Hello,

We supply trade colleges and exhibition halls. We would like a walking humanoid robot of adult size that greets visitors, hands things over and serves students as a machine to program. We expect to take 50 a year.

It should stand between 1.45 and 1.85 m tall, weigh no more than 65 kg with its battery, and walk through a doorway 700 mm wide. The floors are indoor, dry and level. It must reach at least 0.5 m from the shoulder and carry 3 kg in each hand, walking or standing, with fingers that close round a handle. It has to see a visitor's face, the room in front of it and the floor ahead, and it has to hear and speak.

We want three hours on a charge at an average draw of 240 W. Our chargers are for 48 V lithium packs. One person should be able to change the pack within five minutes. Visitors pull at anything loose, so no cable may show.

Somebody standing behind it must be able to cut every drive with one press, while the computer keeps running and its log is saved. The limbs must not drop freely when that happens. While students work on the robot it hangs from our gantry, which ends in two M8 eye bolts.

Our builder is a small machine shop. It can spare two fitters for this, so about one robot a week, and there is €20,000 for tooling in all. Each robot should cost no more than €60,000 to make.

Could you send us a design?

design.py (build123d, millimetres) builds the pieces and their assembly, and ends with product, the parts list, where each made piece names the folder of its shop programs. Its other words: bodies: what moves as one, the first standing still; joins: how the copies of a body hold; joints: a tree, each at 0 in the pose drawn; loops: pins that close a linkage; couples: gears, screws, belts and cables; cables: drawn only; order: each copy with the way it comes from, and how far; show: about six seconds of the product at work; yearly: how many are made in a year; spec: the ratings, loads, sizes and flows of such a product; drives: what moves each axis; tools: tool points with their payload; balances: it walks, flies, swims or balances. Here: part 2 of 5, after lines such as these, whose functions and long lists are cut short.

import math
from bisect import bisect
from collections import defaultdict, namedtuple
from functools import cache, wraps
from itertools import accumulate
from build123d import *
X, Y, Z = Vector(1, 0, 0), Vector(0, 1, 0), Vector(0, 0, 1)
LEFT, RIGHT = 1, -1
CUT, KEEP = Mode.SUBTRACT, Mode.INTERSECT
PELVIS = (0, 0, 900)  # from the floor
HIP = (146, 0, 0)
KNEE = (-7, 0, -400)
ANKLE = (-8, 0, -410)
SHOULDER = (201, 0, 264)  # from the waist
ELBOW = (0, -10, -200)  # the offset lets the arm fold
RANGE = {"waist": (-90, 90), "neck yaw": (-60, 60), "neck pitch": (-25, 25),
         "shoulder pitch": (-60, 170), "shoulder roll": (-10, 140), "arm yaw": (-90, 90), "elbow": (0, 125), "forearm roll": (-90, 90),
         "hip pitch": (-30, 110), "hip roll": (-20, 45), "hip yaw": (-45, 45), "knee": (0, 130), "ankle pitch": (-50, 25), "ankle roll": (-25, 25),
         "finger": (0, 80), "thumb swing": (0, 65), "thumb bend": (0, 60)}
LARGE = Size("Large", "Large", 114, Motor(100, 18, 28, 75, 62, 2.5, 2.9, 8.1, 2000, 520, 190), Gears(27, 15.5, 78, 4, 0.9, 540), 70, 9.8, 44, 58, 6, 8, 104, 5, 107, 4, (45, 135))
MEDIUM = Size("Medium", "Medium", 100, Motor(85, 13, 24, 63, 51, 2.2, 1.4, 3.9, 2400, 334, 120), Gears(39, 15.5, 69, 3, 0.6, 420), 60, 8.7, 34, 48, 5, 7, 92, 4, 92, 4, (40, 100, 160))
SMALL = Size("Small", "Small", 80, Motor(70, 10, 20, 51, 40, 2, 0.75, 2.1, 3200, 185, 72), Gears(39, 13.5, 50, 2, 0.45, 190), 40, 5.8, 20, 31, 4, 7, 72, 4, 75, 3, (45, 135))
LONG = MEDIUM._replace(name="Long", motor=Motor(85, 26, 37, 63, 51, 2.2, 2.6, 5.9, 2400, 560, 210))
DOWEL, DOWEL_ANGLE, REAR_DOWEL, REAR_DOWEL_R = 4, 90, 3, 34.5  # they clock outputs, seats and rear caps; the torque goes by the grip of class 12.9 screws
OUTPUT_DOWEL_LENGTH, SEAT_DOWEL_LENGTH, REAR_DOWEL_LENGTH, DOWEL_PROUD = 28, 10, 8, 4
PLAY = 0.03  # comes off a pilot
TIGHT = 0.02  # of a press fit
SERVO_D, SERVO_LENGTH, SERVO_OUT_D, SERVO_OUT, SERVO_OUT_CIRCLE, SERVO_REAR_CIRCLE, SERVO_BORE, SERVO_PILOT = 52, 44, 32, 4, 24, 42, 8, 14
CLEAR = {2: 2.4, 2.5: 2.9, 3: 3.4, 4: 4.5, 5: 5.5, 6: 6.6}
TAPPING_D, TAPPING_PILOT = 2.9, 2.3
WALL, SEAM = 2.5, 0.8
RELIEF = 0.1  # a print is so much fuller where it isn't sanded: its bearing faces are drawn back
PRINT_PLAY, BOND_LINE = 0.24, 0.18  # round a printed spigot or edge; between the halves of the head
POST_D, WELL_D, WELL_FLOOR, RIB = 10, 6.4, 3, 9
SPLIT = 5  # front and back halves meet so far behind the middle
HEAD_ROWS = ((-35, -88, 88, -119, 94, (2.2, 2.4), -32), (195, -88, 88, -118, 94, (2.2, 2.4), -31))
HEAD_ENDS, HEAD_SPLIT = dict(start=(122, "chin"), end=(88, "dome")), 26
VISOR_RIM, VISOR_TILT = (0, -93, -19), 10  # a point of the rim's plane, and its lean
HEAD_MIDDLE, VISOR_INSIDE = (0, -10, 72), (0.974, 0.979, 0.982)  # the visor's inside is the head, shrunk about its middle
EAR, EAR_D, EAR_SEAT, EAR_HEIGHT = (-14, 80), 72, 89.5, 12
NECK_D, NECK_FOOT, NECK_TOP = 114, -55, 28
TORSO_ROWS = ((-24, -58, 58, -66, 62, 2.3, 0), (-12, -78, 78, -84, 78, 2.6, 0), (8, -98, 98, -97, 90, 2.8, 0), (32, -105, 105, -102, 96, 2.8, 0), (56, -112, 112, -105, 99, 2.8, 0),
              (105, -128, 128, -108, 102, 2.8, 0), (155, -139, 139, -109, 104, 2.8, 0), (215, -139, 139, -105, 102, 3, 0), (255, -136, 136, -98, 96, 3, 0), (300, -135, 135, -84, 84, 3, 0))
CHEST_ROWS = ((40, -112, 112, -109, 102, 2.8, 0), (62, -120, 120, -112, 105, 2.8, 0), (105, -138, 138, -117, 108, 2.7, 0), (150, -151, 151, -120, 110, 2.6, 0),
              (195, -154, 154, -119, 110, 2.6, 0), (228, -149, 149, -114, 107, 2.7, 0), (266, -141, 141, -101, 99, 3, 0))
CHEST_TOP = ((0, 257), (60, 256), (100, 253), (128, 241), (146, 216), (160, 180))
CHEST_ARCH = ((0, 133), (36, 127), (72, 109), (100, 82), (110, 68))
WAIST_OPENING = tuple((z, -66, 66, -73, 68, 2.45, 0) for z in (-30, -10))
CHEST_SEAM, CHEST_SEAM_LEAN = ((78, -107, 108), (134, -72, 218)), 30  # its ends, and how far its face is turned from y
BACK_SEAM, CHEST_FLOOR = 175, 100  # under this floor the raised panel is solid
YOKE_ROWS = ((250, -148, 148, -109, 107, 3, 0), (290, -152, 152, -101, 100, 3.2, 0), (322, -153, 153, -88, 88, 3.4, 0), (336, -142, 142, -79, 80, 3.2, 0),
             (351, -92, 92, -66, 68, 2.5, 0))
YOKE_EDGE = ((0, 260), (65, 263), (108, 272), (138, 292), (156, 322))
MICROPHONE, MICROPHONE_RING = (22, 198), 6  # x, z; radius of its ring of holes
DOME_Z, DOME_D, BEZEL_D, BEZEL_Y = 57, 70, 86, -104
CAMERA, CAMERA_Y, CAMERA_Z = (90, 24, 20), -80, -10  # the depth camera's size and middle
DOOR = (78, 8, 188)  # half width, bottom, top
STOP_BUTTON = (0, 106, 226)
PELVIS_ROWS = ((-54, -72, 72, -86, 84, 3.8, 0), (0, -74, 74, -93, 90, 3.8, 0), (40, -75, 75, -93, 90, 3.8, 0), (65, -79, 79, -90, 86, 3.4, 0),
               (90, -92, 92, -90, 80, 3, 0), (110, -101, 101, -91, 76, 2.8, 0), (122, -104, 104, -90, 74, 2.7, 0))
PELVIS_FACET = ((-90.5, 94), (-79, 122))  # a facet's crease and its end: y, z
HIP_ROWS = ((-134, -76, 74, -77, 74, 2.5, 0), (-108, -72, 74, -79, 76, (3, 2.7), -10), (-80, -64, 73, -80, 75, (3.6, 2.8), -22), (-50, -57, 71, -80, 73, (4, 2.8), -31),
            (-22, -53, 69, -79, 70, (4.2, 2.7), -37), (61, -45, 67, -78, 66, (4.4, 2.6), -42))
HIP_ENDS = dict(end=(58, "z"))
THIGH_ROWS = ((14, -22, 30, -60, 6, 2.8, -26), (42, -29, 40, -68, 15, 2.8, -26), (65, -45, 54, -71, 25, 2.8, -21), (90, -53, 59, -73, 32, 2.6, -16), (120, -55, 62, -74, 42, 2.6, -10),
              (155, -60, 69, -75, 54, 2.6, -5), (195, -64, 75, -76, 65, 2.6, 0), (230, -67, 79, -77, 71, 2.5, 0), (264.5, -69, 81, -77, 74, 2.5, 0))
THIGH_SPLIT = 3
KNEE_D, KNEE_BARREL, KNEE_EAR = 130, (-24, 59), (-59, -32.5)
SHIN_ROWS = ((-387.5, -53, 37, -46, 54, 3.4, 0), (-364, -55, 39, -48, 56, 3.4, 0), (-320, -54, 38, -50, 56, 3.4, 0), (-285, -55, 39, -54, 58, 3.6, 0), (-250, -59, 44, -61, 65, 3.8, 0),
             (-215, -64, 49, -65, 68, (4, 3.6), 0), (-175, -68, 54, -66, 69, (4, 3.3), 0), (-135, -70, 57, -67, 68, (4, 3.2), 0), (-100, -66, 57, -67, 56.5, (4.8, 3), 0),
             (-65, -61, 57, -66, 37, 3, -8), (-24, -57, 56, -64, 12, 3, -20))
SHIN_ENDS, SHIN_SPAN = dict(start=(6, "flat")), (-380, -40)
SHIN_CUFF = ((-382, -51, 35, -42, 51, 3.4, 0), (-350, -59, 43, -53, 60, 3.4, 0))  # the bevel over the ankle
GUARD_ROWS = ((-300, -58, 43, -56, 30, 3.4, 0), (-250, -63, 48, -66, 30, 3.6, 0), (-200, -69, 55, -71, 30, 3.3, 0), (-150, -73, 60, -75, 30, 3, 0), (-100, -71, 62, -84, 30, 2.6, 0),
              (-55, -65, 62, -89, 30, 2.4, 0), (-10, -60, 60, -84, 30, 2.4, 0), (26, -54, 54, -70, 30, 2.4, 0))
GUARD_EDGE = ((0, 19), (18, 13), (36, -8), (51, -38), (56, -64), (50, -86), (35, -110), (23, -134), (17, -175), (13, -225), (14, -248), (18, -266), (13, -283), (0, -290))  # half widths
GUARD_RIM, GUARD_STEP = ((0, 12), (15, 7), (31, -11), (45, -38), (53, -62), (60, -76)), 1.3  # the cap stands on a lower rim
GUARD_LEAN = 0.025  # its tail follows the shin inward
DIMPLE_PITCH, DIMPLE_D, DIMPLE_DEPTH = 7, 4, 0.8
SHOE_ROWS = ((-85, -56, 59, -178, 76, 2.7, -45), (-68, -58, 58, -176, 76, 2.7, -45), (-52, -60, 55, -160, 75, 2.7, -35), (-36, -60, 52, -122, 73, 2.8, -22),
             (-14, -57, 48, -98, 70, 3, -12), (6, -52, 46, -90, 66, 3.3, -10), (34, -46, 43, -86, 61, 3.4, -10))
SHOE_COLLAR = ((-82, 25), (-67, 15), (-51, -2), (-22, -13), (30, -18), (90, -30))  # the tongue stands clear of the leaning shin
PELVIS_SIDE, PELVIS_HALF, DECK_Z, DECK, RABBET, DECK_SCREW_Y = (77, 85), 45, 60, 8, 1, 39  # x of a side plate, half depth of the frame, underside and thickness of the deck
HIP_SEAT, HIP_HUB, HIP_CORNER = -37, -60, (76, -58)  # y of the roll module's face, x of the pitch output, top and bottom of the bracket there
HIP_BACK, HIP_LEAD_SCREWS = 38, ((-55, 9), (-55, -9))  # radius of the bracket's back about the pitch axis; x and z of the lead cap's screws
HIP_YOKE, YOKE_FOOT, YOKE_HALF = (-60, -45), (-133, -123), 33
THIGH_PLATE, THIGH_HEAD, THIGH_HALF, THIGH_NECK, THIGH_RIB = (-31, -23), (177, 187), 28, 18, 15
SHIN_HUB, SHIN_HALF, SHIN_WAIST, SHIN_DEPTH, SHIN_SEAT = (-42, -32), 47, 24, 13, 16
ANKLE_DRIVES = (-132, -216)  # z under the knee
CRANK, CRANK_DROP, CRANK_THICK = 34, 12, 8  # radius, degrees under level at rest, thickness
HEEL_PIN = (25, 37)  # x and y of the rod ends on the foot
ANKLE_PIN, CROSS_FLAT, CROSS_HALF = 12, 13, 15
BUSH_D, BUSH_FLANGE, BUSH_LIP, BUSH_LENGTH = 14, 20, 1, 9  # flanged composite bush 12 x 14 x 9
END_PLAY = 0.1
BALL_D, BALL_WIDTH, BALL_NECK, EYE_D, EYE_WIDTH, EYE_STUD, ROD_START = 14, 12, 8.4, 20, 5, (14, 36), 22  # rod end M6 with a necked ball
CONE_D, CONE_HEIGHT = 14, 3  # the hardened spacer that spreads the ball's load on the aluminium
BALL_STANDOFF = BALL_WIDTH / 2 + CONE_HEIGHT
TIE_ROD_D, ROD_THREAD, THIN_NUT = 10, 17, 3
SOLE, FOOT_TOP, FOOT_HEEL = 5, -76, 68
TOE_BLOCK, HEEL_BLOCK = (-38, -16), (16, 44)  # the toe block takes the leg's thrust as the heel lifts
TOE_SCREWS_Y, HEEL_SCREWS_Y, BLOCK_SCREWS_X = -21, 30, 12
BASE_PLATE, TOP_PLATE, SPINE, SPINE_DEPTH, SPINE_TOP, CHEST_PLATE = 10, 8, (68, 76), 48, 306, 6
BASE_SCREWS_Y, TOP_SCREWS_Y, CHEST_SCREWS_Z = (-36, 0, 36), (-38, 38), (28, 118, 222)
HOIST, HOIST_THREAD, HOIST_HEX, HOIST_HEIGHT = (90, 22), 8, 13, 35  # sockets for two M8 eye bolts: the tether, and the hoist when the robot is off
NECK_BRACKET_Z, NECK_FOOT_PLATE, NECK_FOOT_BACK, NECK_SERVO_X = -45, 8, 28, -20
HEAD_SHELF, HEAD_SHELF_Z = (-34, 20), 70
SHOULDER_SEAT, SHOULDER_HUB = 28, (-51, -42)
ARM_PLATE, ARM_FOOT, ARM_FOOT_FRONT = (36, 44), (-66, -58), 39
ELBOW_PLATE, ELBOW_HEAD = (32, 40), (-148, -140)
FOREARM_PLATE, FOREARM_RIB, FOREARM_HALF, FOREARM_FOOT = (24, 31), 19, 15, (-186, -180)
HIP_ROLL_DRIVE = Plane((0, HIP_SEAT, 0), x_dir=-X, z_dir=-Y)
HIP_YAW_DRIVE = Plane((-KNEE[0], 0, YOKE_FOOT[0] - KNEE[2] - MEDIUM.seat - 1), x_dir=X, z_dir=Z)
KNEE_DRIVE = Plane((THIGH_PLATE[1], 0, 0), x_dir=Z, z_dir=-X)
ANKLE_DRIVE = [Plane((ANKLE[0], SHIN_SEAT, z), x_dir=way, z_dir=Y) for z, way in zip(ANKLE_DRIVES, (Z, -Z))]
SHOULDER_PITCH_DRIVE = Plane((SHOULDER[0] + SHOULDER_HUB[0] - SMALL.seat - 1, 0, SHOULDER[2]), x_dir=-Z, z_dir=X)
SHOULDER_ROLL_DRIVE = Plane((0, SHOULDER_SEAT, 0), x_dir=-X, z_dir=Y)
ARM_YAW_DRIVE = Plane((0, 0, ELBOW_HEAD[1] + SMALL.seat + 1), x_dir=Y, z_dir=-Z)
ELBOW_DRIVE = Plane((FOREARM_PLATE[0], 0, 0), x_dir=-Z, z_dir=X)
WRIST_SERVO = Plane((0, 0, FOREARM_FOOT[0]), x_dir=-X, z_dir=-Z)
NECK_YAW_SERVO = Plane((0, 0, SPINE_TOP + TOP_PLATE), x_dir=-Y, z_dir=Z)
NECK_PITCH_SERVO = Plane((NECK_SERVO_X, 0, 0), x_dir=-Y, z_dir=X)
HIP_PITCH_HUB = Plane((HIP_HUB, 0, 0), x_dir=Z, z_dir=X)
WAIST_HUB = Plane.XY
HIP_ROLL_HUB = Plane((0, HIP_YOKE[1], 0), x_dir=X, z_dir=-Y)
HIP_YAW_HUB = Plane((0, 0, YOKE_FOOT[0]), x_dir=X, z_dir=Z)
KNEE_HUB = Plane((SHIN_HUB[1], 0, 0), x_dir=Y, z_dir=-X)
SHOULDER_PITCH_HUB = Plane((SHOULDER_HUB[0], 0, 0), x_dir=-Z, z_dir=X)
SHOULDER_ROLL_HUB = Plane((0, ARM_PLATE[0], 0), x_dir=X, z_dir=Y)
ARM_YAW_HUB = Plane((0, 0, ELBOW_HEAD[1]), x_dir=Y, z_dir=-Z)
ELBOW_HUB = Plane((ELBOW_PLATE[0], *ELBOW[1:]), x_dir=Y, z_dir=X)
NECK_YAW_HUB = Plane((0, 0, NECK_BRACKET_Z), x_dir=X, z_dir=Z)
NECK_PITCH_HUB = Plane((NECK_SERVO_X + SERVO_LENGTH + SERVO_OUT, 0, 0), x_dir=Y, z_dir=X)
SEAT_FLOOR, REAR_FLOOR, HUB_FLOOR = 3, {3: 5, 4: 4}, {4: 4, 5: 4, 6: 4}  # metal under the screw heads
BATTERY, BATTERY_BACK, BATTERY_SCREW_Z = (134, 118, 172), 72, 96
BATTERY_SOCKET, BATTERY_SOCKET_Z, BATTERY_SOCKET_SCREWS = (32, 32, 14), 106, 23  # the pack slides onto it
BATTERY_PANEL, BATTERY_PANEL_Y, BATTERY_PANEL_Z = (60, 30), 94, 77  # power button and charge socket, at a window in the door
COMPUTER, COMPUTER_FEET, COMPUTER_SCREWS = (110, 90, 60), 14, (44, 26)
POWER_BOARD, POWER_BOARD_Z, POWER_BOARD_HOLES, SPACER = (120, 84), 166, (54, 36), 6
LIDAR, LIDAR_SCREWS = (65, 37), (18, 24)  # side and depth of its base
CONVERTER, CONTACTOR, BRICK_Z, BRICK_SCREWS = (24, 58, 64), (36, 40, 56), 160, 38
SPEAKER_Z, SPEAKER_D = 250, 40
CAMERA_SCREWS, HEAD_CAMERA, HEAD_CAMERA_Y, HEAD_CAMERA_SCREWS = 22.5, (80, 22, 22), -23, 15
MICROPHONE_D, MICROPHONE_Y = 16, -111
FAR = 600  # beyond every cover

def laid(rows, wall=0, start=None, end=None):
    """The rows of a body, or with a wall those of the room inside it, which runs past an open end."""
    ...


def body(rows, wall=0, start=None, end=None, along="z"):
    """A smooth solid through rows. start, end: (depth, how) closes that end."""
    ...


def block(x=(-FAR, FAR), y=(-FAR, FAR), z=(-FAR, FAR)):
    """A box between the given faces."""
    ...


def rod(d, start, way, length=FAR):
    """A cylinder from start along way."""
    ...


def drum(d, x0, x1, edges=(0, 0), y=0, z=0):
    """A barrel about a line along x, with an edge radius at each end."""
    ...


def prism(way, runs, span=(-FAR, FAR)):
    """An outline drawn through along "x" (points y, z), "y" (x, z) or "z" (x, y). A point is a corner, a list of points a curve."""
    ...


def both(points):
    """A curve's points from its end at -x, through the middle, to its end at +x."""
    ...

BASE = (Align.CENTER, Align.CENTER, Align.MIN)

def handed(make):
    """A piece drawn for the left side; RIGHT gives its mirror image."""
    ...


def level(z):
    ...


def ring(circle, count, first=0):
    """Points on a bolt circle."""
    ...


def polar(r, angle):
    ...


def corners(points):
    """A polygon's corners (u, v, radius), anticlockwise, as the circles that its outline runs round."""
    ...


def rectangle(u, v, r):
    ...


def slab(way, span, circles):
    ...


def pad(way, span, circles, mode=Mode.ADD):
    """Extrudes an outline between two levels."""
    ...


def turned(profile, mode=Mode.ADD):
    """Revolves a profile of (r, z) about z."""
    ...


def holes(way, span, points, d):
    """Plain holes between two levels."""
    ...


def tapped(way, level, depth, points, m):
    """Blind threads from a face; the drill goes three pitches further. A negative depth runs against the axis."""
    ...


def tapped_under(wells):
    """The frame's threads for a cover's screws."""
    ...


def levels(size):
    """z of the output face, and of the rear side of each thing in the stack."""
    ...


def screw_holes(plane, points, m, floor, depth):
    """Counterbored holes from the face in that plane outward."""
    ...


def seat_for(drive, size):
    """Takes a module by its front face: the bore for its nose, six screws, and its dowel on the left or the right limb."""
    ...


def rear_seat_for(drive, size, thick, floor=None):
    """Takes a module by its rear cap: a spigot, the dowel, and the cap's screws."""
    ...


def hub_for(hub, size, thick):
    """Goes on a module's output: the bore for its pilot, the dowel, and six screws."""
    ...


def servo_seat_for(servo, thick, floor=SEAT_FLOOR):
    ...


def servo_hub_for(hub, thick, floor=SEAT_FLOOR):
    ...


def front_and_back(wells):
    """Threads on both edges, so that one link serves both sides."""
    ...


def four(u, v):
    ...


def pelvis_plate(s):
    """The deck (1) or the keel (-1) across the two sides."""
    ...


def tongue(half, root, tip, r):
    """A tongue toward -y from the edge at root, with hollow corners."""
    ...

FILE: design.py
def make_pelvis_keel():
    span = (-DECK_Z - DECK, -DECK_Z)
    with BuildPart() as keel:
        pelvis_plate(-1)
        pad("z", span, tongue(28, -PELVIS_HALF, -64, 6))
        for s in (1, -1):
            pad("z", span, rectangle(sorted((s * 8, s * 64)), (-28, 28), 8), CUT)
        screw_holes(Plane((0, 0, -DECK_Z), x_dir=X, z_dir=-Z), [(f.at[0], -f.at[1]) for f in SHIELD_POSTS], 3, 4, DECK)
    return keel.part


# Leg
@handed
def make_hip_bracket():
    """Black, in view: it sits on the pitch output and cradles the roll module."""
    r, front, back = MEDIUM.d / 2 + 1.5, HIP_SEAT - MEDIUM.seat, HIP_BACK
    top, low = HIP_CORNER
    with BuildPart() as bracket:
        pad("y", (front, back), [(0, 0, r), (-26, top - 10, 8), (HIP_HUB + 14, top - 8, 8), (HIP_HUB + 6, 52, 6), (HIP_HUB + 6, low + 6, 6)])
        pad("x", (HIP_HUB, r), [(0, 0, back), (-22, top - 9, 10), (front, top + 1, 0), (front, low - 1, 0), (-26, low + 9, 10)], KEEP)
        holes("y", (HIP_SEAT, back), [(0, 0)], MEDIUM.d + 1)
        add(block(x=(-30, FAR), y=(HIP_SEAT, FAR)), mode=CUT)
        seat_for(HIP_ROLL_DRIVE, LONG)
        hub_for(HIP_PITCH_HUB, LARGE, 30)
        add(block((HIP_HUB, -30), (0, back), (-5.5, 5.5)), mode=CUT)  # cable way
        tapped("y", back, -6.5, HIP_LEAD_SCREWS, 2)
        for a, b in (((-52, 44), (-47, 66)), ((-39, 53), (-34, 66)), ((-52, -34), (-52, -49))):  # pockets in the front corners
            pad("y", (front, front + 14), [(*a, 3.5), (*b, 3.5)], CUT)
    return bracket.part


def make_hip_lead_cap():
    """Over the lead's bend from the bracket into the roll module; z points to the robot's back."""
    start, rear = HIP_BACK - 8, HIP_SEAT - levels(LONG).rear
    with BuildPart() as cap:
        pad("z", (start, rear + 3), rectangle((HIP_HUB + 0.5, -27), (-18, 18), 3))
        holes("z", (start, rear + 0.5), [(0, 0)], MEDIUM.d + 1.4)  # round the module
        add(drum(2 * (HIP_BACK + RELIEF), -FAR, FAR), mode=CUT)  # it sits on the bracket's round back
        add(block((HIP_HUB + 3.5, 0), (-4, 4), (0, rear - 3)), mode=CUT)  # cable way
        screw_holes(level(start), HIP_LEAD_SCREWS, 2, 10, 30)
    return cap.part


def make_thigh_yoke():
    (y0, y1), (z0, z1), r = HIP_YOKE, YOKE_FOOT, YOKE_HALF
    with BuildPart() as yoke:
        pad("x", (-r, r), corners([(y0, z0, 10), (r, z0, 0), (r, z1, 0), (y1, z1, 18), (y1, r, 0), (y0, r, 0)]))
        pad("y", (y0, r), [(0, 0, r), (-r, z0, 0), (r, z0, 0)], KEEP)
        pad("z", (z0, r), [(0, 0, r), (-r, y0, 0), (r, y0, 0)], KEEP)
        hub_for(HIP_ROLL_HUB, LONG, y1 - y0)
        hub_for(HIP_YAW_HUB, MEDIUM, z1 - z0)
        pad("y", (y0, y1), [(0, -92, 8), (0, -52, 8)], CUT)  # cable way
        holes("y", HIP_YOKE, [(f.at[0], f.at[2]) for f in HIP_POSTS], CLEAR[3])
    return yoke.part


THIGH_HEAD_SCREWS = [(x, s * 20) for x in (THIGH_PLATE[0] + 8, THIGH_RIB - 8) for s in (1, -1)]


def thigh_outline(grow=0):
    """Seen along the knee's axis: the ring, and the neck that lets the knee fold."""
    right = [(THIGH_NECK + 12.5, 66, -12), (THIGH_HALF - 40, 128, 40), (THIGH_HALF, THIGH_HEAD[0] + RABBET, 0)]
    return [(u, v, r + grow) for u, v, r in [(0, 0, LARGE.d / 2 + 1.5), *right, *[(-u, v, r) for u, v, r in right[::-1]]]]


def make_thigh_beam():
    x0, x1 = THIGH_PLATE
    with BuildPart() as beam:
        pad("x", (x0, THIGH_RIB), thigh_outline())
        add(block(x=(x1, FAR), z=(-FAR, LARGE.d / 2 + 2)), mode=CUT)
        pad("x", (x0 + 4, THIGH_RIB), corners([(-12, 68, 5.5), (12, 68, 5.5), (22, 128, 8), (22, 143, 5.5), (-22, 143, 5.5), (-22, 128, 8)]), CUT)
        pad("x", (x0 + 4, THIGH_RIB), rectangle((-12, 12), (150, 171), 5.5), CUT)
        seat_for(KNEE_DRIVE, LARGE)
        tapped("z", THIGH_HEAD[0] + RABBET, -14, THIGH_HEAD_SCREWS, 5)
        tapped_under(THIGH_WELLS + front_and_back([THIGH_FRONT_WELL]))
    return beam.part


def make_thigh_head():
    """Carries the yaw module; a groove under it sits on the beam."""
    z0, z1 = THIGH_HEAD
    with BuildPart() as head:
        pad("z", THIGH_HEAD, [(-KNEE[0], 0, MEDIUM.d / 2 + 1.5)])
        add(block(x=(THIGH_PLATE[0] - PLAY, THIGH_RIB + PLAY), z=(0, z0 + RABBET)), mode=CUT)
        rear_seat_for(HIP_YAW_DRIVE, MEDIUM, z1 - z0)
        screw_holes(level(z0 + RABBET), THIGH_HEAD_SCREWS, 5, 3.5, z1 - z0)
    return head.part


@handed
def make_shin_beam():
    c, (x0, x1), back, ankle = ANKLE[0], SHIN_HUB, SHIN_SEAT + SMALL.seat, ANKLE[2]
    gap, d = CROSS_FLAT + END_PLAY + BUSH_LIP, SHIN_DEPTH
    side = [(gap, ankle + 46, 7.5), (gap, ankle - d, 0), (SHIN_WAIST, ankle - d, 0), (SHIN_WAIST, -305, 30), (SHIN_HALF, -243, 30), (SHIN_HALF, -108, 30)]
    with BuildPart() as beam:
        pad("y", (-d, back), corners([(c + u, v, r) for u, v, r in side] + [(c + 30, -72, 8), (x1, -72, 10.5), (x1, -50, 0), (x0, -50, 0), (x0, -84, 20)] + [(c - u, v, r) for u, v, r in side[::-1]]))
        pad("x", SHIN_HUB, [(0, 0, 40), (-d - 20, -60, -20), (-d, -61, 0), (back, -61, 0), (back + 20, -60, -20)])
        add(block(y=(d, FAR), z=(-FAR, ANKLE_DRIVES[1] - 48)), mode=CUT)
        add(block(z=(-FAR, ankle)) - drum(2 * d, -FAR, FAR, z=ankle), mode=CUT)
        pad("y", (-d, SHIN_SEAT), [(c, z, SMALL.d / 2 + 1) for z in ANKLE_DRIVES], CUT)
        pad("y", (-d, d - 5), corners([(c - 16, -312, 5.5), (c + 16, -312, 5.5), (c + 30, -266, 5.5), (c - 30, -266, 5.5)]), CUT)
        pad("y", (-d, d - 5), rectangle((c - 16, c + 16), (-356, -332), 5.5), CUT)
        for drive in ANKLE_DRIVE:
            seat_for(drive, SMALL)
        hub_for(KNEE_HUB, LARGE, x1 - x0)
        add(drum(BUSH_D, -FAR, FAR, z=ankle), mode=CUT)
        holes("x", SHIN_HUB, [f.at[1:] for f in KNEE_EAR_WELLS], 3)
        for f, floor in zip(GUARD_POSTS, GUARD_FLOORS):
            screw_holes(Plane(f.at, z_dir=Y), [(0, 0)], 3, floor, back - f.at[1] if floor > 5 else floor)
        tapped_under(SHIN_WELLS[1][1:] + SHIN_WELLS[-1][1:])
        add([rod(3, f.at, -f.way, 7) for f in (SHIN_WELLS[1][0], SHIN_WELLS[-1][0])], mode=CUT)
    return beam.part


def make_ankle_crank():
    with BuildPart() as crank:
        pad("z", (0, CRANK_THICK), [(0, 0, 21), (CRANK, 0, 8)])
        hub_for(Plane.XY, SMALL, CRANK_THICK)
        holes("z", (0, CRANK_THICK), [(CRANK, 0)], 6)
    return crank.part


def rod_ends(k):
    """The two balls of the upper (0) or lower (1) ankle rod, from the knee."""
    s, (u, v) = (-1, 1)[k], polar(CRANK, -CRANK_DROP)
    return Vector(ANKLE[0] + s * u, SHIN_SEAT + SMALL.seat + 1 + CRANK_THICK + BALL_STANDOFF, ANKLE_DRIVES[k] + v), Vector(ANKLE) + Vector(s * HEEL_PIN[0], HEEL_PIN[1], 0)


def rod_length(k):
    top, foot = rod_ends(k)
    return round((top - foot).length - 2 * ROD_START)


def make_tie_rod(k):
    length, r = rod_length(k), TIE_ROD_D / 2
    with BuildPart() as tie:
        turned([(0, 0), (r - 0.5, 0), (r, 0.5), (r, length - 0.5), (r - 0.5, length), (0, length)])
        tapped("z", 0, ROD_THREAD, [(0, 0)], 6)
        tapped("z", length, -ROD_THREAD, [(0, 0)], 6)
        holes("x", (-r, r), [(0, 30)], 3)  # for a tommy bar
    return tie.part


def cross_profile():
    r, tip = (ANKLE_PIN - PLAY) / 2, CROSS_HALF + BUSH_LENGTH
    half = [(0, tip), (r - 0.5, tip), (r, tip - 0.5), (r, CROSS_HALF - END_PLAY), (CROSS_HALF - 2, CROSS_HALF - END_PLAY), (CROSS_HALF + 1, CROSS_HALF - 3)]
    return half + [(u, -z) for u, z in half[::-1]]


def make_ankle_cross():
    """Its journals, along z, are the roll axis; the pitch pin goes through it along x."""
    with BuildPart() as cross:
        turned(cross_profile())
        add(block(x=(-CROSS_FLAT, CROSS_FLAT)), mode=KEEP)
        holes("x", (-CROSS_FLAT, CROSS_FLAT), [(0, 0)], ANKLE_PIN - TIGHT)
    return cross.part


BLOCK_SCREWS = [(s * BLOCK_SCREWS_X, y) for y in (TOE_SCREWS_Y, HEEL_SCREWS_Y) for s in (1, -1)]
BLOCK_DOWELS = [(0, y) for y in (TOE_SCREWS_Y, HEEL_SCREWS_Y)]  # they keep the two bushes in line


def foot_block(span, end, screws_y):
    pad("y", (span[0], end), [(0, 0, 12), (-20, FOOT_TOP, 0), (20, FOOT_TOP, 0)])
    pad("y", span, [(0, -24, 6), (0, -50, 8)], CUT)
    tapped("z", FOOT_TOP, 13, [(s * BLOCK_SCREWS_X, screws_y) for s in (1, -1)], 5)
    floor = FOOT_TOP + SEAT_DOWEL_LENGTH - DOWEL_PROUD + 2
    holes("z", (FOOT_TOP, floor), [(0, screws_y)], DOWEL - TIGHT)
    with Locations((0, screws_y, floor)):
        Cone((DOWEL - TIGHT) / 2, 0, 0.3 * DOWEL, align=BASE, mode=CUT)  # the drill's point


def make_toe_block():
    with BuildPart() as pillow:
        foot_block(TOE_BLOCK, TOE_BLOCK[1], TOE_SCREWS_Y)
        holes("y", TOE_BLOCK, [(0, 0)], BUSH_D)
    return pillow.part


def make_heel_block():
    """The roll journal's bush, and behind it two flats for the balls of the rod ends."""
    x, y = HEEL_PIN[0] - BALL_STANDOFF, HEEL_PIN[1]
    with BuildPart() as pillow:
        pad("y", (y - 7, HEEL_BLOCK[1]), [(x - 1, CONE_D / 2, 1), (1 - x, CONE_D / 2, 1), (-x - 30, -20, -30), (-20, FOOT_TOP, 0), (20, FOOT_TOP, 0), (x + 30, -20, -30)])
        foot_block(HEEL_BLOCK, y - 7, HEEL_SCREWS_Y)
        holes("y", (HEEL_BLOCK[0], HEEL_BLOCK[0] + BUSH_LENGTH + 2), [(0, 0)], BUSH_D)
        holes("x", (-x, x), [(y, 0)], 6)
    return pillow.part


def make_foot_plate():
    bottom = SOLE - PELVIS[2] - KNEE[2] - ANKLE[2]
    under = Plane((0, 0, FOOT_TOP), x_dir=X, z_dir=-Z)
    with BuildPart() as foot:
        pad("z", (bottom, FOOT_TOP), [(0, -132, 36), (20, -50, 30), (12, FOOT_HEEL - 14, 14), (-12, FOOT_HEEL - 14, 14), (-20, -50, 30)])
        for s in (1, -1):
            pad("z", (bottom + 3, FOOT_TOP), rectangle(sorted((s * 5, s * 36)), (-106, -62), 8), CUT)
        pad("z", (bottom + 3, FOOT_TOP), [(0, -144, 15)], CUT)
        screw_holes(under, [(u, -v) for u, v in BLOCK_SCREWS], 5, 4, FOOT_TOP - bottom)
        screw_holes(under, [(f.at[0], -f.at[1]) for f in SHOE_POSTS], 3, 4, FOOT_TOP - bottom)
        holes("z", (bottom, FOOT_TOP), BLOCK_DOWELS, DOWEL + PLAY)
        tapped_under(SHOE_WELLS)
    return foot.part


def make_sole():
    with BuildPart() as sole:
        pad("z", (0, SOLE), [(0, -140, 38), (6, -112, 46), (8, -50, 50), (4, 18, 47), (0, 40, 36), (-4, 18, 47), (-8, -50, 50), (-6, -112, 46)])
        holes("z", (0, SOLE), BLOCK_SCREWS, 10)  # the foot and the shoe come off without lifting the sole
        holes("z", (0, SOLE), [f.at[:2] for f in SHOE_POSTS], 7)
    return sole.part


# Torso
SPINE_MID = sum(SPINE) / 2


def make_base_plate():
    x = SPINE[0]
    with BuildPart() as base:
        pad("z", (0, BASE_PLATE), rectangle((-x, x), (-SPINE_DEPTH, SPINE_DEPTH), 2))
        pad("z", (0, BASE_PLATE), tongue(34, -SPINE_DEPTH, CAMERA_Y - 3, 8))
        hub_for(WAIST_HUB, MEDIUM, BASE_PLATE)
        pad("z", (0, BASE_PLATE), [(0, -10, 5.5), (0, -62, 5.5)], CUT)  # cable way
        holes("z", (0, BASE_PLATE), [(s * CAMERA_SCREWS, CAMERA_Y + 4) for s in (1, -1)], CLEAR[3])
        for s in (1, -1):
            pad("z", (0, BASE_PLATE), rectangle(sorted((s * 34, s * 50)), (-36, 36), 6), CUT)
            tapped("x", s * x, -s * 11, [(y, BASE_PLATE / 2) for y in BASE_SCREWS_Y], 5)
    return base.part


def make_spine_plate():
    d = SPINE_DEPTH
    with BuildPart() as plate:
        pad("x", SPINE, rectangle((-d, d), (0, SPINE_TOP), 1))
        for span in ((20, 108), (132, 188)):
            pad("x", SPINE, rectangle((-30, 30), span, 10), CUT)
        rear_seat_for(SHOULDER_PITCH_DRIVE, SMALL, SPINE[1] - SPINE[0])
        holes("x", SPINE, [(y, BASE_PLATE / 2) for y in BASE_SCREWS_Y], CLEAR[5])
        holes("x", SPINE, [(0, BRICK_Z + s * BRICK_SCREWS) for s in (1, -1)], 4)
        tapped("z", SPINE_TOP, -11, [(SPINE_MID, y) for y in TOP_SCREWS_Y], 5)
        for s in (1, -1):  # both edges alike, so that one plate serves both sides
            tapped("y", s * d, -s * 9, [(SPINE_MID, z) for z in (*CHEST_SCREWS_Z, BATTERY_SCREW_Z)], 4)
            tapped("y", s * d, -s * 6, [(SPINE_MID, z) for z in BACK_SCREWS_Z], 3)
    return plate.part


def make_top_plate():
    span, (x, y) = (SPINE_TOP, SPINE_TOP + TOP_PLATE), HOIST
    side = [(SPINE[1] - 2, 4 - SPINE_DEPTH, 4), (x, y, 12), (SPINE[1] - 2, SPINE_DEPTH - 4, 4)]
    with BuildPart() as plate:
        pad("z", span, side + [(-u, v, r) for u, v, r in side[::-1]])
        holes("z", span, [(s * x, y) for s in (1, -1)], HOIST_THREAD)
        servo_seat_for(NECK_YAW_SERVO, TOP_PLATE)
        holes("z", span, [(s * SPINE_MID, y) for s in (1, -1) for y in TOP_SCREWS_Y], CLEAR[5])
        holes("z", span, four(*COMPUTER_SCREWS), CLEAR[3])
        holes("z", span, [f.at[:2] for f in YOKE_WELLS], 3)
        holes("z", span, [(0, -38)], 12)  # cable way
    return plate.part


CHEST_FACE = -SPINE_DEPTH - CHEST_PLATE
POWER_BOARD_POINTS = [(u, POWER_BOARD_Z + v) for u, v in four(*POWER_BOARD_HOLES)]
LIDAR_POINTS = [(u, DOME_Z + v) for u, v in four(*LIDAR_SCREWS)]
SPEAKER_POINTS = [(s * (SPEAKER_D / 2 + 4), SPEAKER_Z) for s in (1, -1)]
BATTERY_SOCKET_POINTS = [(s * BATTERY_SOCKET_SCREWS, BATTERY_SOCKET_Z) for s in (1, -1)]


def socket_outline(grow=0):
    w, _, h = BATTERY_SOCKET
    return rectangle((-w / 2 - grow, w / 2 + grow), (BATTERY_SOCKET_Z - h / 2 - grow, BATTERY_SOCKET_Z + h / 2 + grow), 5.5 + grow)


def make_chest_plate():
    span = (CHEST_FACE, -SPINE_DEPTH)
    with BuildPart() as plate:
        pad("y", span, corners([(-SPINE[1], 20, 4), (SPINE[1], 20, 4), (SPINE[1], 232, 8), (30, 274, 8), (-30, 274, 8), (-SPINE[1], 232, 8)]))
        for s in (1, -1):
            pad("y", span, rectangle(sorted((s * 36, s * 62)), (32, 116), 8), CUT)
        pad("y", span, rectangle((-44, 44), (126, 222), 10), CUT)
        holes("y", span, [(s * SPINE_MID, z) for s in (1, -1) for z in CHEST_SCREWS_Z], CLEAR[4])
        pad("y", span, socket_outline(0.3), CUT)
        holes("y", span, POWER_BOARD_POINTS + SPEAKER_POINTS + BATTERY_SOCKET_POINTS, 3)
        screw_holes(Plane((0, CHEST_FACE, 0), x_dir=X, z_dir=Y), [(u, -v) for u, v in LIDAR_POINTS], 3, SEAT_FLOOR, CHEST_PLATE)
    return plate.part


# Neck
def make_neck_bracket():
    z, x, r = NECK_BRACKET_Z, NECK_SERVO_X, SERVO_D / 2
    with BuildPart() as bracket:
        pad("z", (z, z + NECK_FOOT_PLATE), corners([(x - 6, -r, 0), (20, -r, 14), (20, NECK_FOOT_BACK, 4), (x - 6, NECK_FOOT_BACK, 0)]))
        pad("x", (x - 6, x), [(0, 0, r), (-r, z, 0), (NECK_FOOT_BACK, z, 0), (NECK_FOOT_BACK, z + NECK_FOOT_PLATE, 0)])
        servo_hub_for(NECK_YAW_HUB, NECK_FOOT_PLATE, floor=NECK_FOOT_PLATE)
        servo_seat_for(NECK_PITCH_SERVO, 6)
        tapped_under(NECK_WELLS)
    return bracket.part


def make_head_frame():
    x, z = NECK_PITCH_HUB.origin.X, HEAD_SHELF_Z
    with BuildPart() as frame:
        pad("x", (x, x + 6), [(0, 0, 17), (12, z + 8, 0), (-12, z + 8, 0)])
        pad("z", (z, z + 8), corners([(-28, HEAD_SHELF[0], 12), (x + 6, HEAD_SHELF[0], 16), (x + 6, HEAD_SHELF[1], 6), (-28, HEAD_SHELF[1], 4)]))
        servo_hub_for(NECK_PITCH_HUB, 6)
        holes("z", (z, z + 8), [(s * HEAD_CAMERA_SCREWS, HEAD_CAMERA_Y) for s in (1, -1)], 3)
        holes("z", (z, z + 8), [(0, 2)], 16)  # cable way
        tapped_under(HEAD_WELLS)
    return frame.part


# Arm
def make_shoulder_bracket():
    (x0, x1), span = SHOULDER_HUB, (SHOULDER_SEAT, SHOULDER_SEAT + SMALL.seat)
    with BuildPart() as bracket:
        pad("y", span, [(0, 0, SMALL.d / 2 + 1.5), (x0 + 4, 33, 4), (x0 + 4, -33, 4)])
        pad("x", SHOULDER_HUB, [(0, 0, 22), (span[0], -30, 0), (span[0], 30, 0)])
        seat_for(SHOULDER_ROLL_DRIVE, SMALL)
        hub_for(SHOULDER_PITCH_HUB, SMALL, x1 - x0)
        add(block(SHOULDER_HUB, (-30, 0), (-2.6, 2.6)), mode=CUT)  # cable way
        holes("y", span, [(f.at[0], f.at[2]) for f in SHOULDER_POSTS], CLEAR[3])
    return bracket.part


def make_upper_arm_link():
    z0, z1 = ARM_FOOT
    with BuildPart() as link:
        pad("y", ARM_PLATE, [(0, 0, 22), (-22, z0, 0), (22, z0, 0)])
        pad("z", ARM_FOOT, corners([(-22, -ARM_FOOT_FRONT, 8), (22, -ARM_FOOT_FRONT, 8), (39, -22, 8), (39, 24, 8), (22, ARM_PLATE[1], 0), (-22, ARM_PLATE[1], 0), (-39, 24, 8), (-39, -22, 8)]))
        hub_for(SHOULDER_ROLL_HUB, SMALL, ARM_PLATE[1] - ARM_PLATE[0])
        rear_seat_for(ARM_YAW_DRIVE, SMALL, z1 - z0, floor=z1 - z0)
        tapped_under(ARM_FRONT_WELLS)
        holes("y", ARM_PLATE, [(f.at[0], f.at[2]) for f in ARM_BACK_WELLS], 3)
    return link.part


@handed
def make_elbow_link():
    (x0, x1), (z0, z1), (front, back) = ELBOW_PLATE, ELBOW_HEAD, (-22, 16)
    with BuildPart() as link:
        pad("z", ELBOW_HEAD, [(0, 0, 22), (x1, front, 0), (x1, back, 0), (x0, back, 0)])
        pad("x", ELBOW_PLATE, [(*ELBOW[1:], 22), (back, z0, 0), (front, z0, 0)])
        hub_for(ARM_YAW_HUB, SMALL, z1 - z0)
        hub_for(ELBOW_HUB, SMALL, x1 - x0)
        pad("x", ELBOW_PLATE, [(-3, z0 - 4.5, 4.5), (-5, z0 - 18, 4.5)], CUT)  # cable way
        holes("x", ELBOW_PLATE, [f.at[1:] for f in ELBOW_WELLS + ELBOW_LID_WELLS], 3)
    return link.part


def make_forearm_link():
    (x0, x1), (z0, z1), half = FOREARM_PLATE, FOREARM_FOOT, FOREARM_HALF
    with BuildPart() as link:
        flank = [(half + 3, z0, 0), (half + 3, z1, 0), (half + 2.5, z1 + 2.5, -2.5), (half + 15, -50, -15)]
        pad("x", (FOREARM_RIB, x1), [(0, 0, SMALL.d / 2 + 1.5), *((-y, z, r) for y, z, r in flank[::-1]), *flank])
        add(block(x=(-FAR, x0), z=(-66, FAR)), mode=CUT)
        pad("z", FOREARM_FOOT, [(0, 0, SERVO_D / 2), (x1, -half - 3, 0), (x1, half + 3, 0)])
        for span in ((-132, -103), (-172, -148)):
            pad("x", (FOREARM_RIB, x1), rectangle((-10, 10), span, 5.5), CUT)
        seat_for(ELBOW_DRIVE, SMALL)
        servo_seat_for(WRIST_SERVO, z1 - z0, floor=z1 - z0)
        holes("x", FOREARM_PLATE, [f.at[1:] for f in DRUM_POSTS], CLEAR[3])
        holes("x", (FOREARM_RIB, x1), [f.at[1:] for f in FOREARM_WELLS], 3)
    return link.part


# ---------------------------------------------------------------- covers: printed, sanded and painted

Fix = namedtuple("Fix", "at way m reach", defaults=(3, FAR))  # a cover screw: where the cover bears, the way out through it, its thread, the pillar's length


def foot_of(fix):
    return Vector(fix.at) + fix.way * RELIEF


def shell(outer, rooms, wells=(), posts=(), keep=None):
    """The outer bodies less their rooms, with wells for screw heads and posts for tapping screws; keep is the side of a seam."""
    pillars = [rod(POST_D * f.m / 3, foot_of(f), f.way, f.reach) for f in (*wells, *posts)]
    with BuildPart() as cover:
        for solid in outer:
            add(solid)
        if keep:
            add(keep.fuse(*pillars) if pillars else keep, mode=KEEP)
        for room in rooms:
            add(room.cut(*pillars) if pillars else room, mode=CUT)
        bores = [rod(CLEAR[f.m], Vector(f.at) - f.way, f.way, WELL_FLOOR * f.m / 3 + 1).fuse(rod(WELL_D * f.m / 3 + 0.3 * (f.m < 3), Vector(f.at) + f.way * (WELL_FLOOR * f.m / 3 - RELIEF), f.way)) for f in wells]
        bores += [rod(TAPPING_PILOT, Vector(f.at) - f.way, f.way, 12) for f in posts]
        if bores:
            add(bores, mode=CUT)
    return cover.part


def facet(line, wall=0):
    """What a flat facet takes off a body's front or back, or with a wall off its room."""
    a, b = (Vector(0, *p) for p in line)
    out = (b - a).cross(X).normalized()
    out *= math.copysign(1, out.Y * a.Y)
    return rod(FAR, a - out * wall, out)


def ribs(fixes):
    """They tie pillars along y to the side wall"""
    return [block(sorted((x, math.copysign(FAR, x))), sorted((y + way.Y * RELIEF, way.Y * FAR)), (z - RIB / 2, z + RIB / 2)) for (x, y, z), way, *_ in fixes]


def facing(fixes):
    """The same screws, seen from the piece that they go into."""
    return [Fix(f.at, -f.way, f.m) for f in fixes]


FRONT_HALF, BACK_HALF = block(y=(-FAR, SPLIT - SEAM / 2)), block(y=(SPLIT + SEAM / 2, FAR))

# Head and neck
HEAD_WELLS = [Fix((x, HEAD_SHELF[1], HEAD_SHELF_Z + 4), Y) for x in (-18, 18)]
NECK_WELLS = [Fix((x, NECK_FOOT_BACK, NECK_BRACKET_Z + 4), Y) for x in (-11, 11)]

VISOR_PLANE = Plane(VISOR_RIM, x_dir=X, z_dir=(0, -math.cos(math.radians(VISOR_TILT)), math.sin(math.radians(VISOR_TILT))))


def before_rim(lift=0):
    return (VISOR_PLANE.location * block(z=(lift, FAR)))


def head_half(keep, wells=(), ears=()):
    nod = [Rot(a, 0, 0) * rod(NECK_D + 3, (0, 0, 0), -Z) for a in RANGE["neck pitch"]]
    with BuildPart() as half:
        add(shell([body(HEAD_ROWS, **HEAD_ENDS), *ears], [body(HEAD_ROWS, WALL, **HEAD_ENDS)], wells, keep=keep))
        add(Solid.make_sphere(NECK_D / 2 + 2).rotate(Axis.Y, 90), mode=CUT)
        for sweep in nod:  # room to nod over the neck
            add(sweep, mode=CUT)
        add(rod(NECK_D + 3, (0, 0, 40), -Z), mode=CUT)
    return half.part


def make_head_shell():
    with BuildPart() as head:
        add(head_half(block(y=(-FAR, HEAD_SPLIT - BOND_LINE)), ears=[drum(EAR_D - 4, RELIEF - EAR_SEAT, EAR_SEAT - RELIEF, y=EAR[0], z=EAR[1])]))
        add(before_rim(-RELIEF), mode=CUT)  # the visor is bonded on this rim
        add(drum(EAR_D - 36, -FAR, FAR, y=EAR[0], z=EAR[1]), mode=CUT)  # seats of the ear pods
    return head.part


def make_head_back():
    return head_half(block(y=(HEAD_SPLIT, FAR)), HEAD_WELLS)


def visor_plug():
    return VISOR_PLANE.to_local_coords(scale(body(HEAD_ROWS, **HEAD_ENDS), VISOR_INSIDE, about=HEAD_MIDDLE, mode=Mode.PRIVATE))


def make_visor():
    """Formed from tinted sheet; it stands on its rim."""
    with BuildPart() as visor:
        add(VISOR_PLANE.to_local_coords(body(HEAD_ROWS, **HEAD_ENDS) & before_rim()))
        add(visor_plug(), mode=CUT)
    return visor.part


def make_ear_pod():
    r = EAR_D / 2
    with BuildPart() as pod:
        turned([(0, -4), (r - 18 - PRINT_PLAY, -4), (r - 18 - PRINT_PLAY, 0), (r, 0), (r, 4), (r - 2, 6), (r - 4, 6), (r - 5, 9), (r - 8, 10), (r - 10, 10), (r - 12, EAR_HEIGHT), (0, EAR_HEIGHT)])
        with Locations((0, 0, -4)):
            Cylinder(r - 21, EAR_HEIGHT + 1, align=BASE, mode=CUT)
    return pod.part


def make_neck_sleeve():
    def bell(r, foot):
        with BuildPart() as solid:
            with BuildSketch(Plane.XZ):
                with BuildLine():
                    Polyline((0, r), (0, foot), (r, foot), (r, 0))
                    RadiusArc((r, 0), (0, r), -r)
                make_face()
            revolve(axis=Axis.Z)
        return solid.part

    with BuildPart() as sleeve:
        add(shell([bell(NECK_D / 2, NECK_FOOT)], [bell(NECK_D / 2 - WALL, NECK_FOOT - 1)], NECK_WELLS))
        add(block(z=(NECK_TOP, FAR)), mode=CUT)
    return sleeve.part


# Torso
CHEST_WELLS = [Fix((s * x, -40, z), -Y) for s in (LEFT, RIGHT) for x, z in ((125, 148), (110, 86))]
BACK_SCREWS_Z = (204, 280)
BACK_WELLS = [Fix((s * SPINE_MID, SPINE_DEPTH, z), Y) for s in (LEFT, RIGHT) for z in BACK_SCREWS_Z]
DOOR_WELLS = [Fix((0, BATTERY_BACK, z), Y) for z in (34, 166)]
YOKE_WELLS = [Fix((s * 56, 38, SPINE_TOP + TOP_PLATE), Z) for s in (LEFT, RIGHT)]


def chest_outline(inset=0):
    top, arch = both([(x, z - inset) for x, z in CHEST_TOP]), both([(x, z + 1.3 * inset) for x, z in CHEST_ARCH])
    return prism("y", [top, (170, arch[-1][1]), arch[::-1], (-170, arch[-1][1])])


def torso_half(keep, wells, posts=(), ribbed=()):
    outer = [body(TORSO_ROWS), body(CHEST_ROWS) & chest_outline()]
    rooms = [body(TORSO_ROWS, WALL), body(CHEST_ROWS, WALL) & chest_outline(WALL) & block(z=(CHEST_FLOOR, FAR))]
    with BuildPart() as half:
        add(shell(outer, [room.cut(*ribs(ribbed)) for room in rooms] if ribbed else rooms, wells, posts, keep))
        add([drum(112, *span, z=SHOULDER[2]) for span in ((110, FAR), (-FAR, -110))], mode=CUT)  # round the shoulder collars
        add(body(WAIST_OPENING), mode=CUT)
    return half.part


def under_arch(drop=0):
    arch = both([(x, z - drop) for x, z in CHEST_ARCH])
    return prism("y", [arch, (170, arch[-1][1]), (170, -60), (-170, -60), (-170, arch[-1][1])])


def make_belly_shell():
    """Bonded under the chest's arch; it frames the lidar and the depth camera."""
    w, d, h = CAMERA
    hood = corners([(-w / 2 - 4, -23.4, 3), (w / 2 + 4, -23.4, 3), (w / 2 + 4, CAMERA_Z + h / 2 + 6.6, 7), (-w / 2 - 4, CAMERA_Z + h / 2 + 6.6, 7)])
    window = corners([(s * (w / 2 + 0.6), CAMERA_Z + t * (h / 2 + 0.6), 5) for s, t in ((-1, -1), (1, -1), (1, 1), (-1, 1))])
    with BuildPart() as belly:
        add(shell([body(TORSO_ROWS), slab("y", (CAMERA_Y - d / 2 - 3, -50), hood)], [body(TORSO_ROWS, WALL)], keep=FRONT_HALF & under_arch(PRINT_PLAY)))
        add(body(WAIST_OPENING), mode=CUT)
        add(slab("y", (-FAR, -40), window), mode=CUT)
        add(rod(BEZEL_D + 8, (0, BEZEL_Y + 6, DOME_Z), Y, 5))  # seat of the bezel
        add(rod(BEZEL_D + 0.6, (0, BEZEL_Y + 6, DOME_Z), -Y), mode=CUT)
        add(rod(DOME_D + 5.4, (0, -60, DOME_Z), -Y), mode=CUT)
    return belly.part


@cache
def breast():
    """The front above the arch; the chest shell and its two sides are cut from it."""
    return torso_half(FRONT_HALF - under_arch(), CHEST_WELLS, ribbed=CHEST_WELLS)


def beside_seam(away=0):
    a, b = map(Vector, CHEST_SEAM)
    way = (b - a).cross(Vector(*polar(1, CHEST_SEAM_LEAN - 90))).normalized()
    return rod(FAR, a + way * away, way)


@handed
def make_chest_side():
    """Bonded to the chest shell under a shadow groove; it takes the screws."""
    with BuildPart() as side:
        add(breast() & beside_seam())
        add((beside_seam(-1) - beside_seam(1.5) - body(CHEST_ROWS, 0.9)) & chest_outline(-1), mode=CUT)
    return side.part


def make_chest_shell():
    mx, mz = MICROPHONE
    with BuildPart() as chest:
        add(breast() - beside_seam(-RELIEF) - beside_seam(-RELIEF).mirror(Plane.YZ))
        for s in (LEFT, RIGHT):  # cups of the microphones
            add(rod(MICROPHONE_D + 4, (s * mx, MICROPHONE_Y + 5, mz), -Y, 20) & body(CHEST_ROWS, 0.9))
            add(rod(MICROPHONE_D + 0.2, (s * mx, MICROPHONE_Y, mz), Y, 10), mode=CUT)
        ports = [(0, 0), *ring(2 * MICROPHONE_RING, 6, 30)]
        add([rod(2.2, (s * mx + u, -90, mz + v), -Y) for s in (LEFT, RIGHT) for u, v in ports], mode=CUT)
    return chest.part


def door_outline(grow=0):
    w, z0, z1 = DOOR[0] + grow, DOOR[1] - grow, DOOR[2] + grow
    return slab("y", (SPINE_DEPTH + 2, FAR), corners([(-w, z0, 6), (w, z0, 6), (w, z1, 6), (-w, z1, 6)]))


@cache
def rear():
    posts = facing(CHEST_WELLS)
    return torso_half(BACK_HALF, BACK_WELLS, posts, ribbed=posts) - door_outline(SEAM)


@handed
def make_flank():
    """Beside the battery door, bonded under the back shell; its posts take the chest's screws."""
    with BuildPart() as flank:
        add(rear() & block(x=(0, FAR), z=(TORSO_ROWS[0][0] + 2.5, BACK_SEAM - RELIEF)))  # it ends short of a feather edge
    return flank.part


def make_back_shell():
    x, y, z = STOP_BUTTON
    with BuildPart() as back:
        add(rear() & block(z=(BACK_SEAM, FAR)))
        add(rod(46, (x, y - 4, z), Y, 4))  # flat seat of the stop button
        add(rod(46, (x, y - 4, z), Y, 12) & body(CHEST_ROWS, 0.9))
        add([rod(42, (x, y - RELIEF, z), Y), rod(42, (x, y - 4 + RELIEF, z), -Y, 20), rod(22.5, (x, y - 5, z), Y, 6)], mode=CUT)
        add([block((s * u - 1.5, s * u + 1.5), (60, FAR), (z - 22, z + 18)) for s in (LEFT, RIGHT) for u in range(30, 62, 8)], mode=CUT)  # vents
    return back.part


def panel_outline(grow=0):
    w, h = (size / 2 + grow for size in BATTERY_PANEL)
    return rectangle((-w, w), (BATTERY_PANEL_Z - h, BATTERY_PANEL_Z + h), 8 + grow)


def make_battery_door():
    with BuildPart() as door:
        add(torso_half(door_outline(), DOOR_WELLS))
        pad("y", (BATTERY_BACK, FAR), panel_outline(-3), CUT)
    return door.part


def yoke_half(keep, wells=()):
    """The yoke is printed in two and bonded over the shoulders"""
    ends = dict(end=(3, "flat"))
    with BuildPart() as yoke:
        add(shell([body(YOKE_ROWS, **ends)], [body(YOKE_ROWS, WALL, **ends)], wells, keep=keep))
        add(prism("y", [both(YOKE_EDGE), (YOKE_EDGE[-1][0], 200), (-YOKE_EDGE[-1][0], 200)]), mode=CUT)
        add([drum(112, *span, z=SHOULDER[2]) for span in ((125, FAR), (-FAR, -125))], mode=CUT)
        add(rod(NECK_D + 5, (0, 0, SPINE_TOP + 22), Z), mode=CUT)
    return yoke.part


def make_yoke_cover():
    return yoke_half(block(y=(-FAR, SPLIT - RELIEF)))


def make_yoke_back():
    with BuildPart() as yoke:
        add(yoke_half(block(y=(SPLIT, FAR)), YOKE_WELLS))
        holes("z", (SPINE_TOP, FAR), [(s * HOIST[0], HOIST[1]) for s in (LEFT, RIGHT)], 22)  # for the eye bolts' collars
    return yoke.part


def make_dome_bezel():
    r, bore = BEZEL_D / 2, DOME_D / 2 + 0.5
    with BuildPart() as bezel:
        turned([(bore, -5), (bore + 2, -5), (bore + 2, 0), (r, 0), (r, 6), (r - 1, 7), (r - 3, 7), (bore + 3, 4), (bore + 1.8, 4), (bore + 1.5, 5), (bore, 5)])
    return bezel.part


# Pelvis
PELVIS_WELLS = [Fix((s * 44, PELVIS_HALF, DECK_Z + DECK / 2), Y) for s in (LEFT, RIGHT)]
SHIELD_POSTS = [Fix((s * 18, -56, -DECK_Z), Z, 3, 16) for s in (LEFT, RIGHT)]
PELVIS_SEAM = [Fix((s * 66, SPLIT, 96), Y) for s in (LEFT, RIGHT)]


def pelvis_half(keep, seam, wells, posts=(), feet=()):
    with BuildPart() as half:
        add(shell([body(PELVIS_ROWS, start=(26, "flat")) - facet(PELVIS_FACET), *feet], [body(PELVIS_ROWS, WALL, start=(29, "flat")).cut(facet(PELVIS_FACET, WALL), *ribs(seam))], wells, posts, keep))
        add(drum(LARGE.d + 5, -FAR, FAR), mode=CUT)
        add(block(y=(-PELVIS_HALF - 1, PELVIS_HALF), z=(-FAR, DECK_Z + DECK + 7)), mode=CUT)
    return half.part


def make_pelvis_shield():
    return pelvis_half(FRONT_HALF, facing(PELVIS_SEAM), (), facing(PELVIS_SEAM) + SHIELD_POSTS, [rod(POST_D - 0.4, foot_of(f), f.way, 8) for f in SHIELD_POSTS])


def make_pelvis_back():
    return pelvis_half(BACK_HALF, PELVIS_SEAM, PELVIS_WELLS + PELVIS_SEAM)


# Leg
HIP_POSTS = [Fix((x, HIP_YOKE[0], z), -Y) for x, z in ((-18, -72), (18, -72))]
HIP_SEAM = [Fix((x, SPLIT, -104), Y) for x in (-52, 52)]


def hip_half(keep, seam, wells, posts):
    swing = prism("y", [(0, 0), (120, 84), (0, 140), (-140, 0), (-92, -76), (-36, -78)], (HIP_YOKE[1] - 1, HIP_SEAT - levels(LONG).rear + 6))  # where the hip bracket and the roll module pass
    frame = drum(2 * 87, -FAR, PELVIS_SIDE[1] - HIP[0] + 2)  # where the pelvis frame passes
    with BuildPart() as half:
        add(shell([body(HIP_ROWS, **HIP_ENDS)], [body(HIP_ROWS, WALL, **HIP_ENDS).cut(*ribs(seam))], wells, posts, keep))
        add(swing, mode=CUT)
        add(frame, mode=CUT)
        add(Rot(0, -10, 0) * (frame & block(y=(-60, 60))), mode=CUT)  # and when the leg swings in
        add(block((-FAR, -44), (-60, 60), (-70, -34)), mode=CUT)
    return half.part


@handed
def make_hip_cover():
    return hip_half(FRONT_HALF, facing(HIP_SEAM), (), HIP_POSTS + facing(HIP_SEAM))


@handed
def make_hip_back_cover():
    return hip_half(BACK_HALF, HIP_SEAM, HIP_SEAM, ())


THIGH_FRONT_WELL = Fix((THIGH_PLATE[0] + 4, -THIGH_HALF, 156), -Y)
THIGH_SEAM_WELL = Fix((-31, -61, 254), -Y)
THIGH_WELLS = [Fix((THIGH_RIB, s * 18, 150), X) for s in (-1, 1)]


def thigh_half(keep, wells):
    x0, x1 = KNEE_BARREL
    with BuildPart() as half:
        add(shell([body(THIGH_ROWS), drum(KNEE_D, x0, x1, (0, 16))], [body(THIGH_ROWS, WALL), drum(KNEE_D - 2 * WALL, x0 - 1, x1 - WALL, (0, 14))], wells, keep=keep))
        add(drum(KNEE_D + 3, -FAR, x0), mode=CUT)  # round the shin's ear
        add(slab("x", (THIGH_PLATE[0] - 2, THIGH_RIB + 1), thigh_outline(1)) & block(z=(0, 110)), mode=CUT)  # the beam's neck passes here
    return half.part


@handed
def make_thigh_inner_shell():
    return thigh_half(block(x=(-FAR, THIGH_SPLIT - SEAM / 2)), [THIGH_FRONT_WELL, THIGH_SEAM_WELL])


@handed
def make_thigh_outer_shell():
    x, y, z = THIGH_SEAM_WELL.at
    with BuildPart() as half:
        add(thigh_half(block(x=(THIGH_SPLIT + SEAM / 2, FAR)), THIGH_WELLS))
        add(block((x - 4.5, FAR), (y, y + 9), (z - 5, z + 5)) & body(THIGH_ROWS, 1))  # tab under the inner shell
        add(rod(TAPPING_PILOT, (x, y, z), Y, 9), mode=CUT)
        add(drum(92, KNEE_BARREL[1] - 0.8, FAR) - drum(89, 0, FAR), mode=CUT)  # ring on the knee's side
    return half.part


KNEE_EAR_WELLS = [Fix((SHIN_HUB[0], *polar(34, angle)), -X) for angle in (30, 150)]
SHIN_WELLS = {s: [Fix((ANKLE[0] + s * SHIN_HALF, 0, sum(ANKLE_DRIVES) / 2), X * s), Fix((ANKLE[0] + s * SHIN_WAIST, 0, -322), X * s)] for s in (-1, 1)}
GUARD_POSTS, GUARD_FLOORS, GUARD_POST_D = [Fix((12, -SHIN_DEPTH, -80), -Y), Fix((ANKLE[0], SHIN_DEPTH - 5, -281), -Y)], (6, 5), 9  # screwed from behind the beam


def shin_half(s):
    seam = ANKLE[0] + s * SEAM / 2
    cuff = lambda wall: block(z=(SHIN_SPAN[0] - 1, SHIN_CUFF[1][0] - 1)) - body(SHIN_CUFF, wall)
    with BuildPart() as half:
        add(shell([body(SHIN_ROWS, **SHIN_ENDS) - cuff(0)], [body(SHIN_ROWS, WALL) - cuff(WALL)], SHIN_WELLS[s], keep=block(x=sorted((seam, s * FAR)), z=SHIN_SPAN)))
        add(drum(KNEE_D + 3, -FAR, FAR), mode=CUT)
        add(block(y=(20, FAR), z=(-77, FAR)), mode=CUT)  # room to kneel
        add(prism("x", [(8, -390), (80, -390), (80, -322), (52, -330)]), mode=CUT)  # room for the heel
        for f in GUARD_POSTS:  # ways of the guard's posts and of the driver
            add([rod(GUARD_POST_D + 1.5, f.at, -Y), rod(8, f.at, Y)], mode=CUT)
    return half.part


def make_knee_ear():
    """Over the knee's output, on the inner side."""
    x0, x1 = KNEE_EAR
    with BuildPart() as ear:
        add(shell([drum(KNEE_D, x0, x1, (18, 0))], [drum(KNEE_D - 2 * WALL, x0 + WALL, x1 + 1, (16, 0))], KNEE_EAR_WELLS))
        add(block((x0 + 8, FAR), (-34, 34), (-FAR, -30)), mode=CUT)  # the beam and the cable pass here
    return ear.part


@handed
def make_shin_inner_shell():
    return shin_half(-1)


@handed
def make_shin_outer_shell():
    return shin_half(1)


def front_of(rows, x, z):
    """The y of a body's front at x and z."""
    steps = laid(rows)
    k = bisect([r[0] for r in steps], z)
    (z0, *a), (z1, *b) = [(*r[:4], r[5][1], r[6]) for r in steps[k - 1:k + 1]]
    x0, x1, front, n, mid = [u + (v - u) * (z - z0) / (z1 - z0) for u, v in zip(a, b)]
    return mid + (front - mid) * (1 - abs((2 * x - x0 - x1) / (x1 - x0)) ** n) ** (1 / n)


def dimples():
    """A hexagonal field over the knee cap, and a narrow band down the tail."""
    row = DIMPLE_PITCH * math.sin(math.radians(60))
    field = [((i + k % 2 / 2) * DIMPLE_PITCH, -16 - k * row) for k in range(19) for i in range(-5, 5)]
    tail = [((i + k % 2 / 2) * DIMPLE_PITCH, -142 - k * row) for k in range(17) for i in range(-1, 2)]
    spots = [(x, z) for x, z in field if (x / 31) ** 2 + ((z + 72) / 57) ** 2 < 1 and abs(x) < 6 - z * 0.4] + [(x, z) for x, z in tail if abs(x) < (8 if z > -180 else 4)]
    return [(x + GUARD_LEAN * z, z) for x, z in spots]


@handed
def make_knee_guard():
    edge = [[(s * x + GUARD_LEAN * z, z) for x, z in GUARD_EDGE[::s]] for s in (1, -1)]
    rim = [(x + GUARD_LEAN * z, z) for x, z in both(GUARD_RIM)]
    with BuildPart() as guard:
        add(body(GUARD_ROWS))
        add(prism("y", edge, (-FAR, -45)), mode=KEEP)
        add(prism("y", [rim, (rim[-1][0], 30), (rim[0][0], 30)], (-FAR, -45)) - body(GUARD_ROWS, GUARD_STEP), mode=CUT)
        add(body(SHIN_ROWS, -0.3, **SHIN_ENDS), mode=CUT)  # it lies over the shin shells
        for f in GUARD_POSTS:
            x, y, z = f.at
            add(rod(GUARD_POST_D, foot_of(f), f.way, y - front_of(GUARD_ROWS, x, z) - 2.5))
            add(rod(TAPPING_PILOT, f.at, f.way, 12), mode=CUT)
        add(drum(KNEE_D + 12, -FAR, FAR) & block(z=(-50, FAR)), mode=CUT)  # clear of the thigh
        add([rod(DIMPLE_D, (x, front_of(GUARD_ROWS, x, z) + DIMPLE_DEPTH, z), -Y, 6) for x, z in dimples()], mode=CUT)
    return guard.part


SHOE_POSTS = [Fix((x, -118, FOOT_TOP), Z) for x in (-20, 20)]
SHOE_WELLS = [Fix((0, FOOT_HEEL, FOOT_TOP - 4), Y)]


@handed
def make_shoe():
    with BuildPart() as shoe:
        add(shell([body(SHOE_ROWS)], [body(SHOE_ROWS, WALL)], SHOE_WELLS, SHOE_POSTS))
        add(prism("x", [(-FAR, SHOE_COLLAR[0][1]), list(SHOE_COLLAR), (90, 60), (-FAR, 60)]), mode=CUT)
        add(block(z=(-FAR, SHOE_ROWS[0][0] + PRINT_PLAY)), mode=CUT)  # clear of the sole
        add(prism("y", [(-35, 15), (-23, -23), (-25.5, -23), (-37.5, 15)], (-FAR, -40)), mode=CUT)  # slits on the inner side
        add(prism("x", [(-40, -14), (-68, -28), (-67, -31), (-39, -17)], (-FAR, -28)), mode=CUT)
    return shoe.part


# Arm
SHOULDER_POSTS = [Fix((-36, SHOULDER_SEAT, s * 31), -Y) for s in (-1, 1)]
ARM_FRONT_WELLS = [Fix((x, -ARM_FOOT_FRONT, ARM_FOOT[0] + 4), -Y) for x in (-15, 15)]
ARM_BACK_WELLS = [Fix((x, ARM_PLATE[1], -44), Y) for x in (-13, 13)]
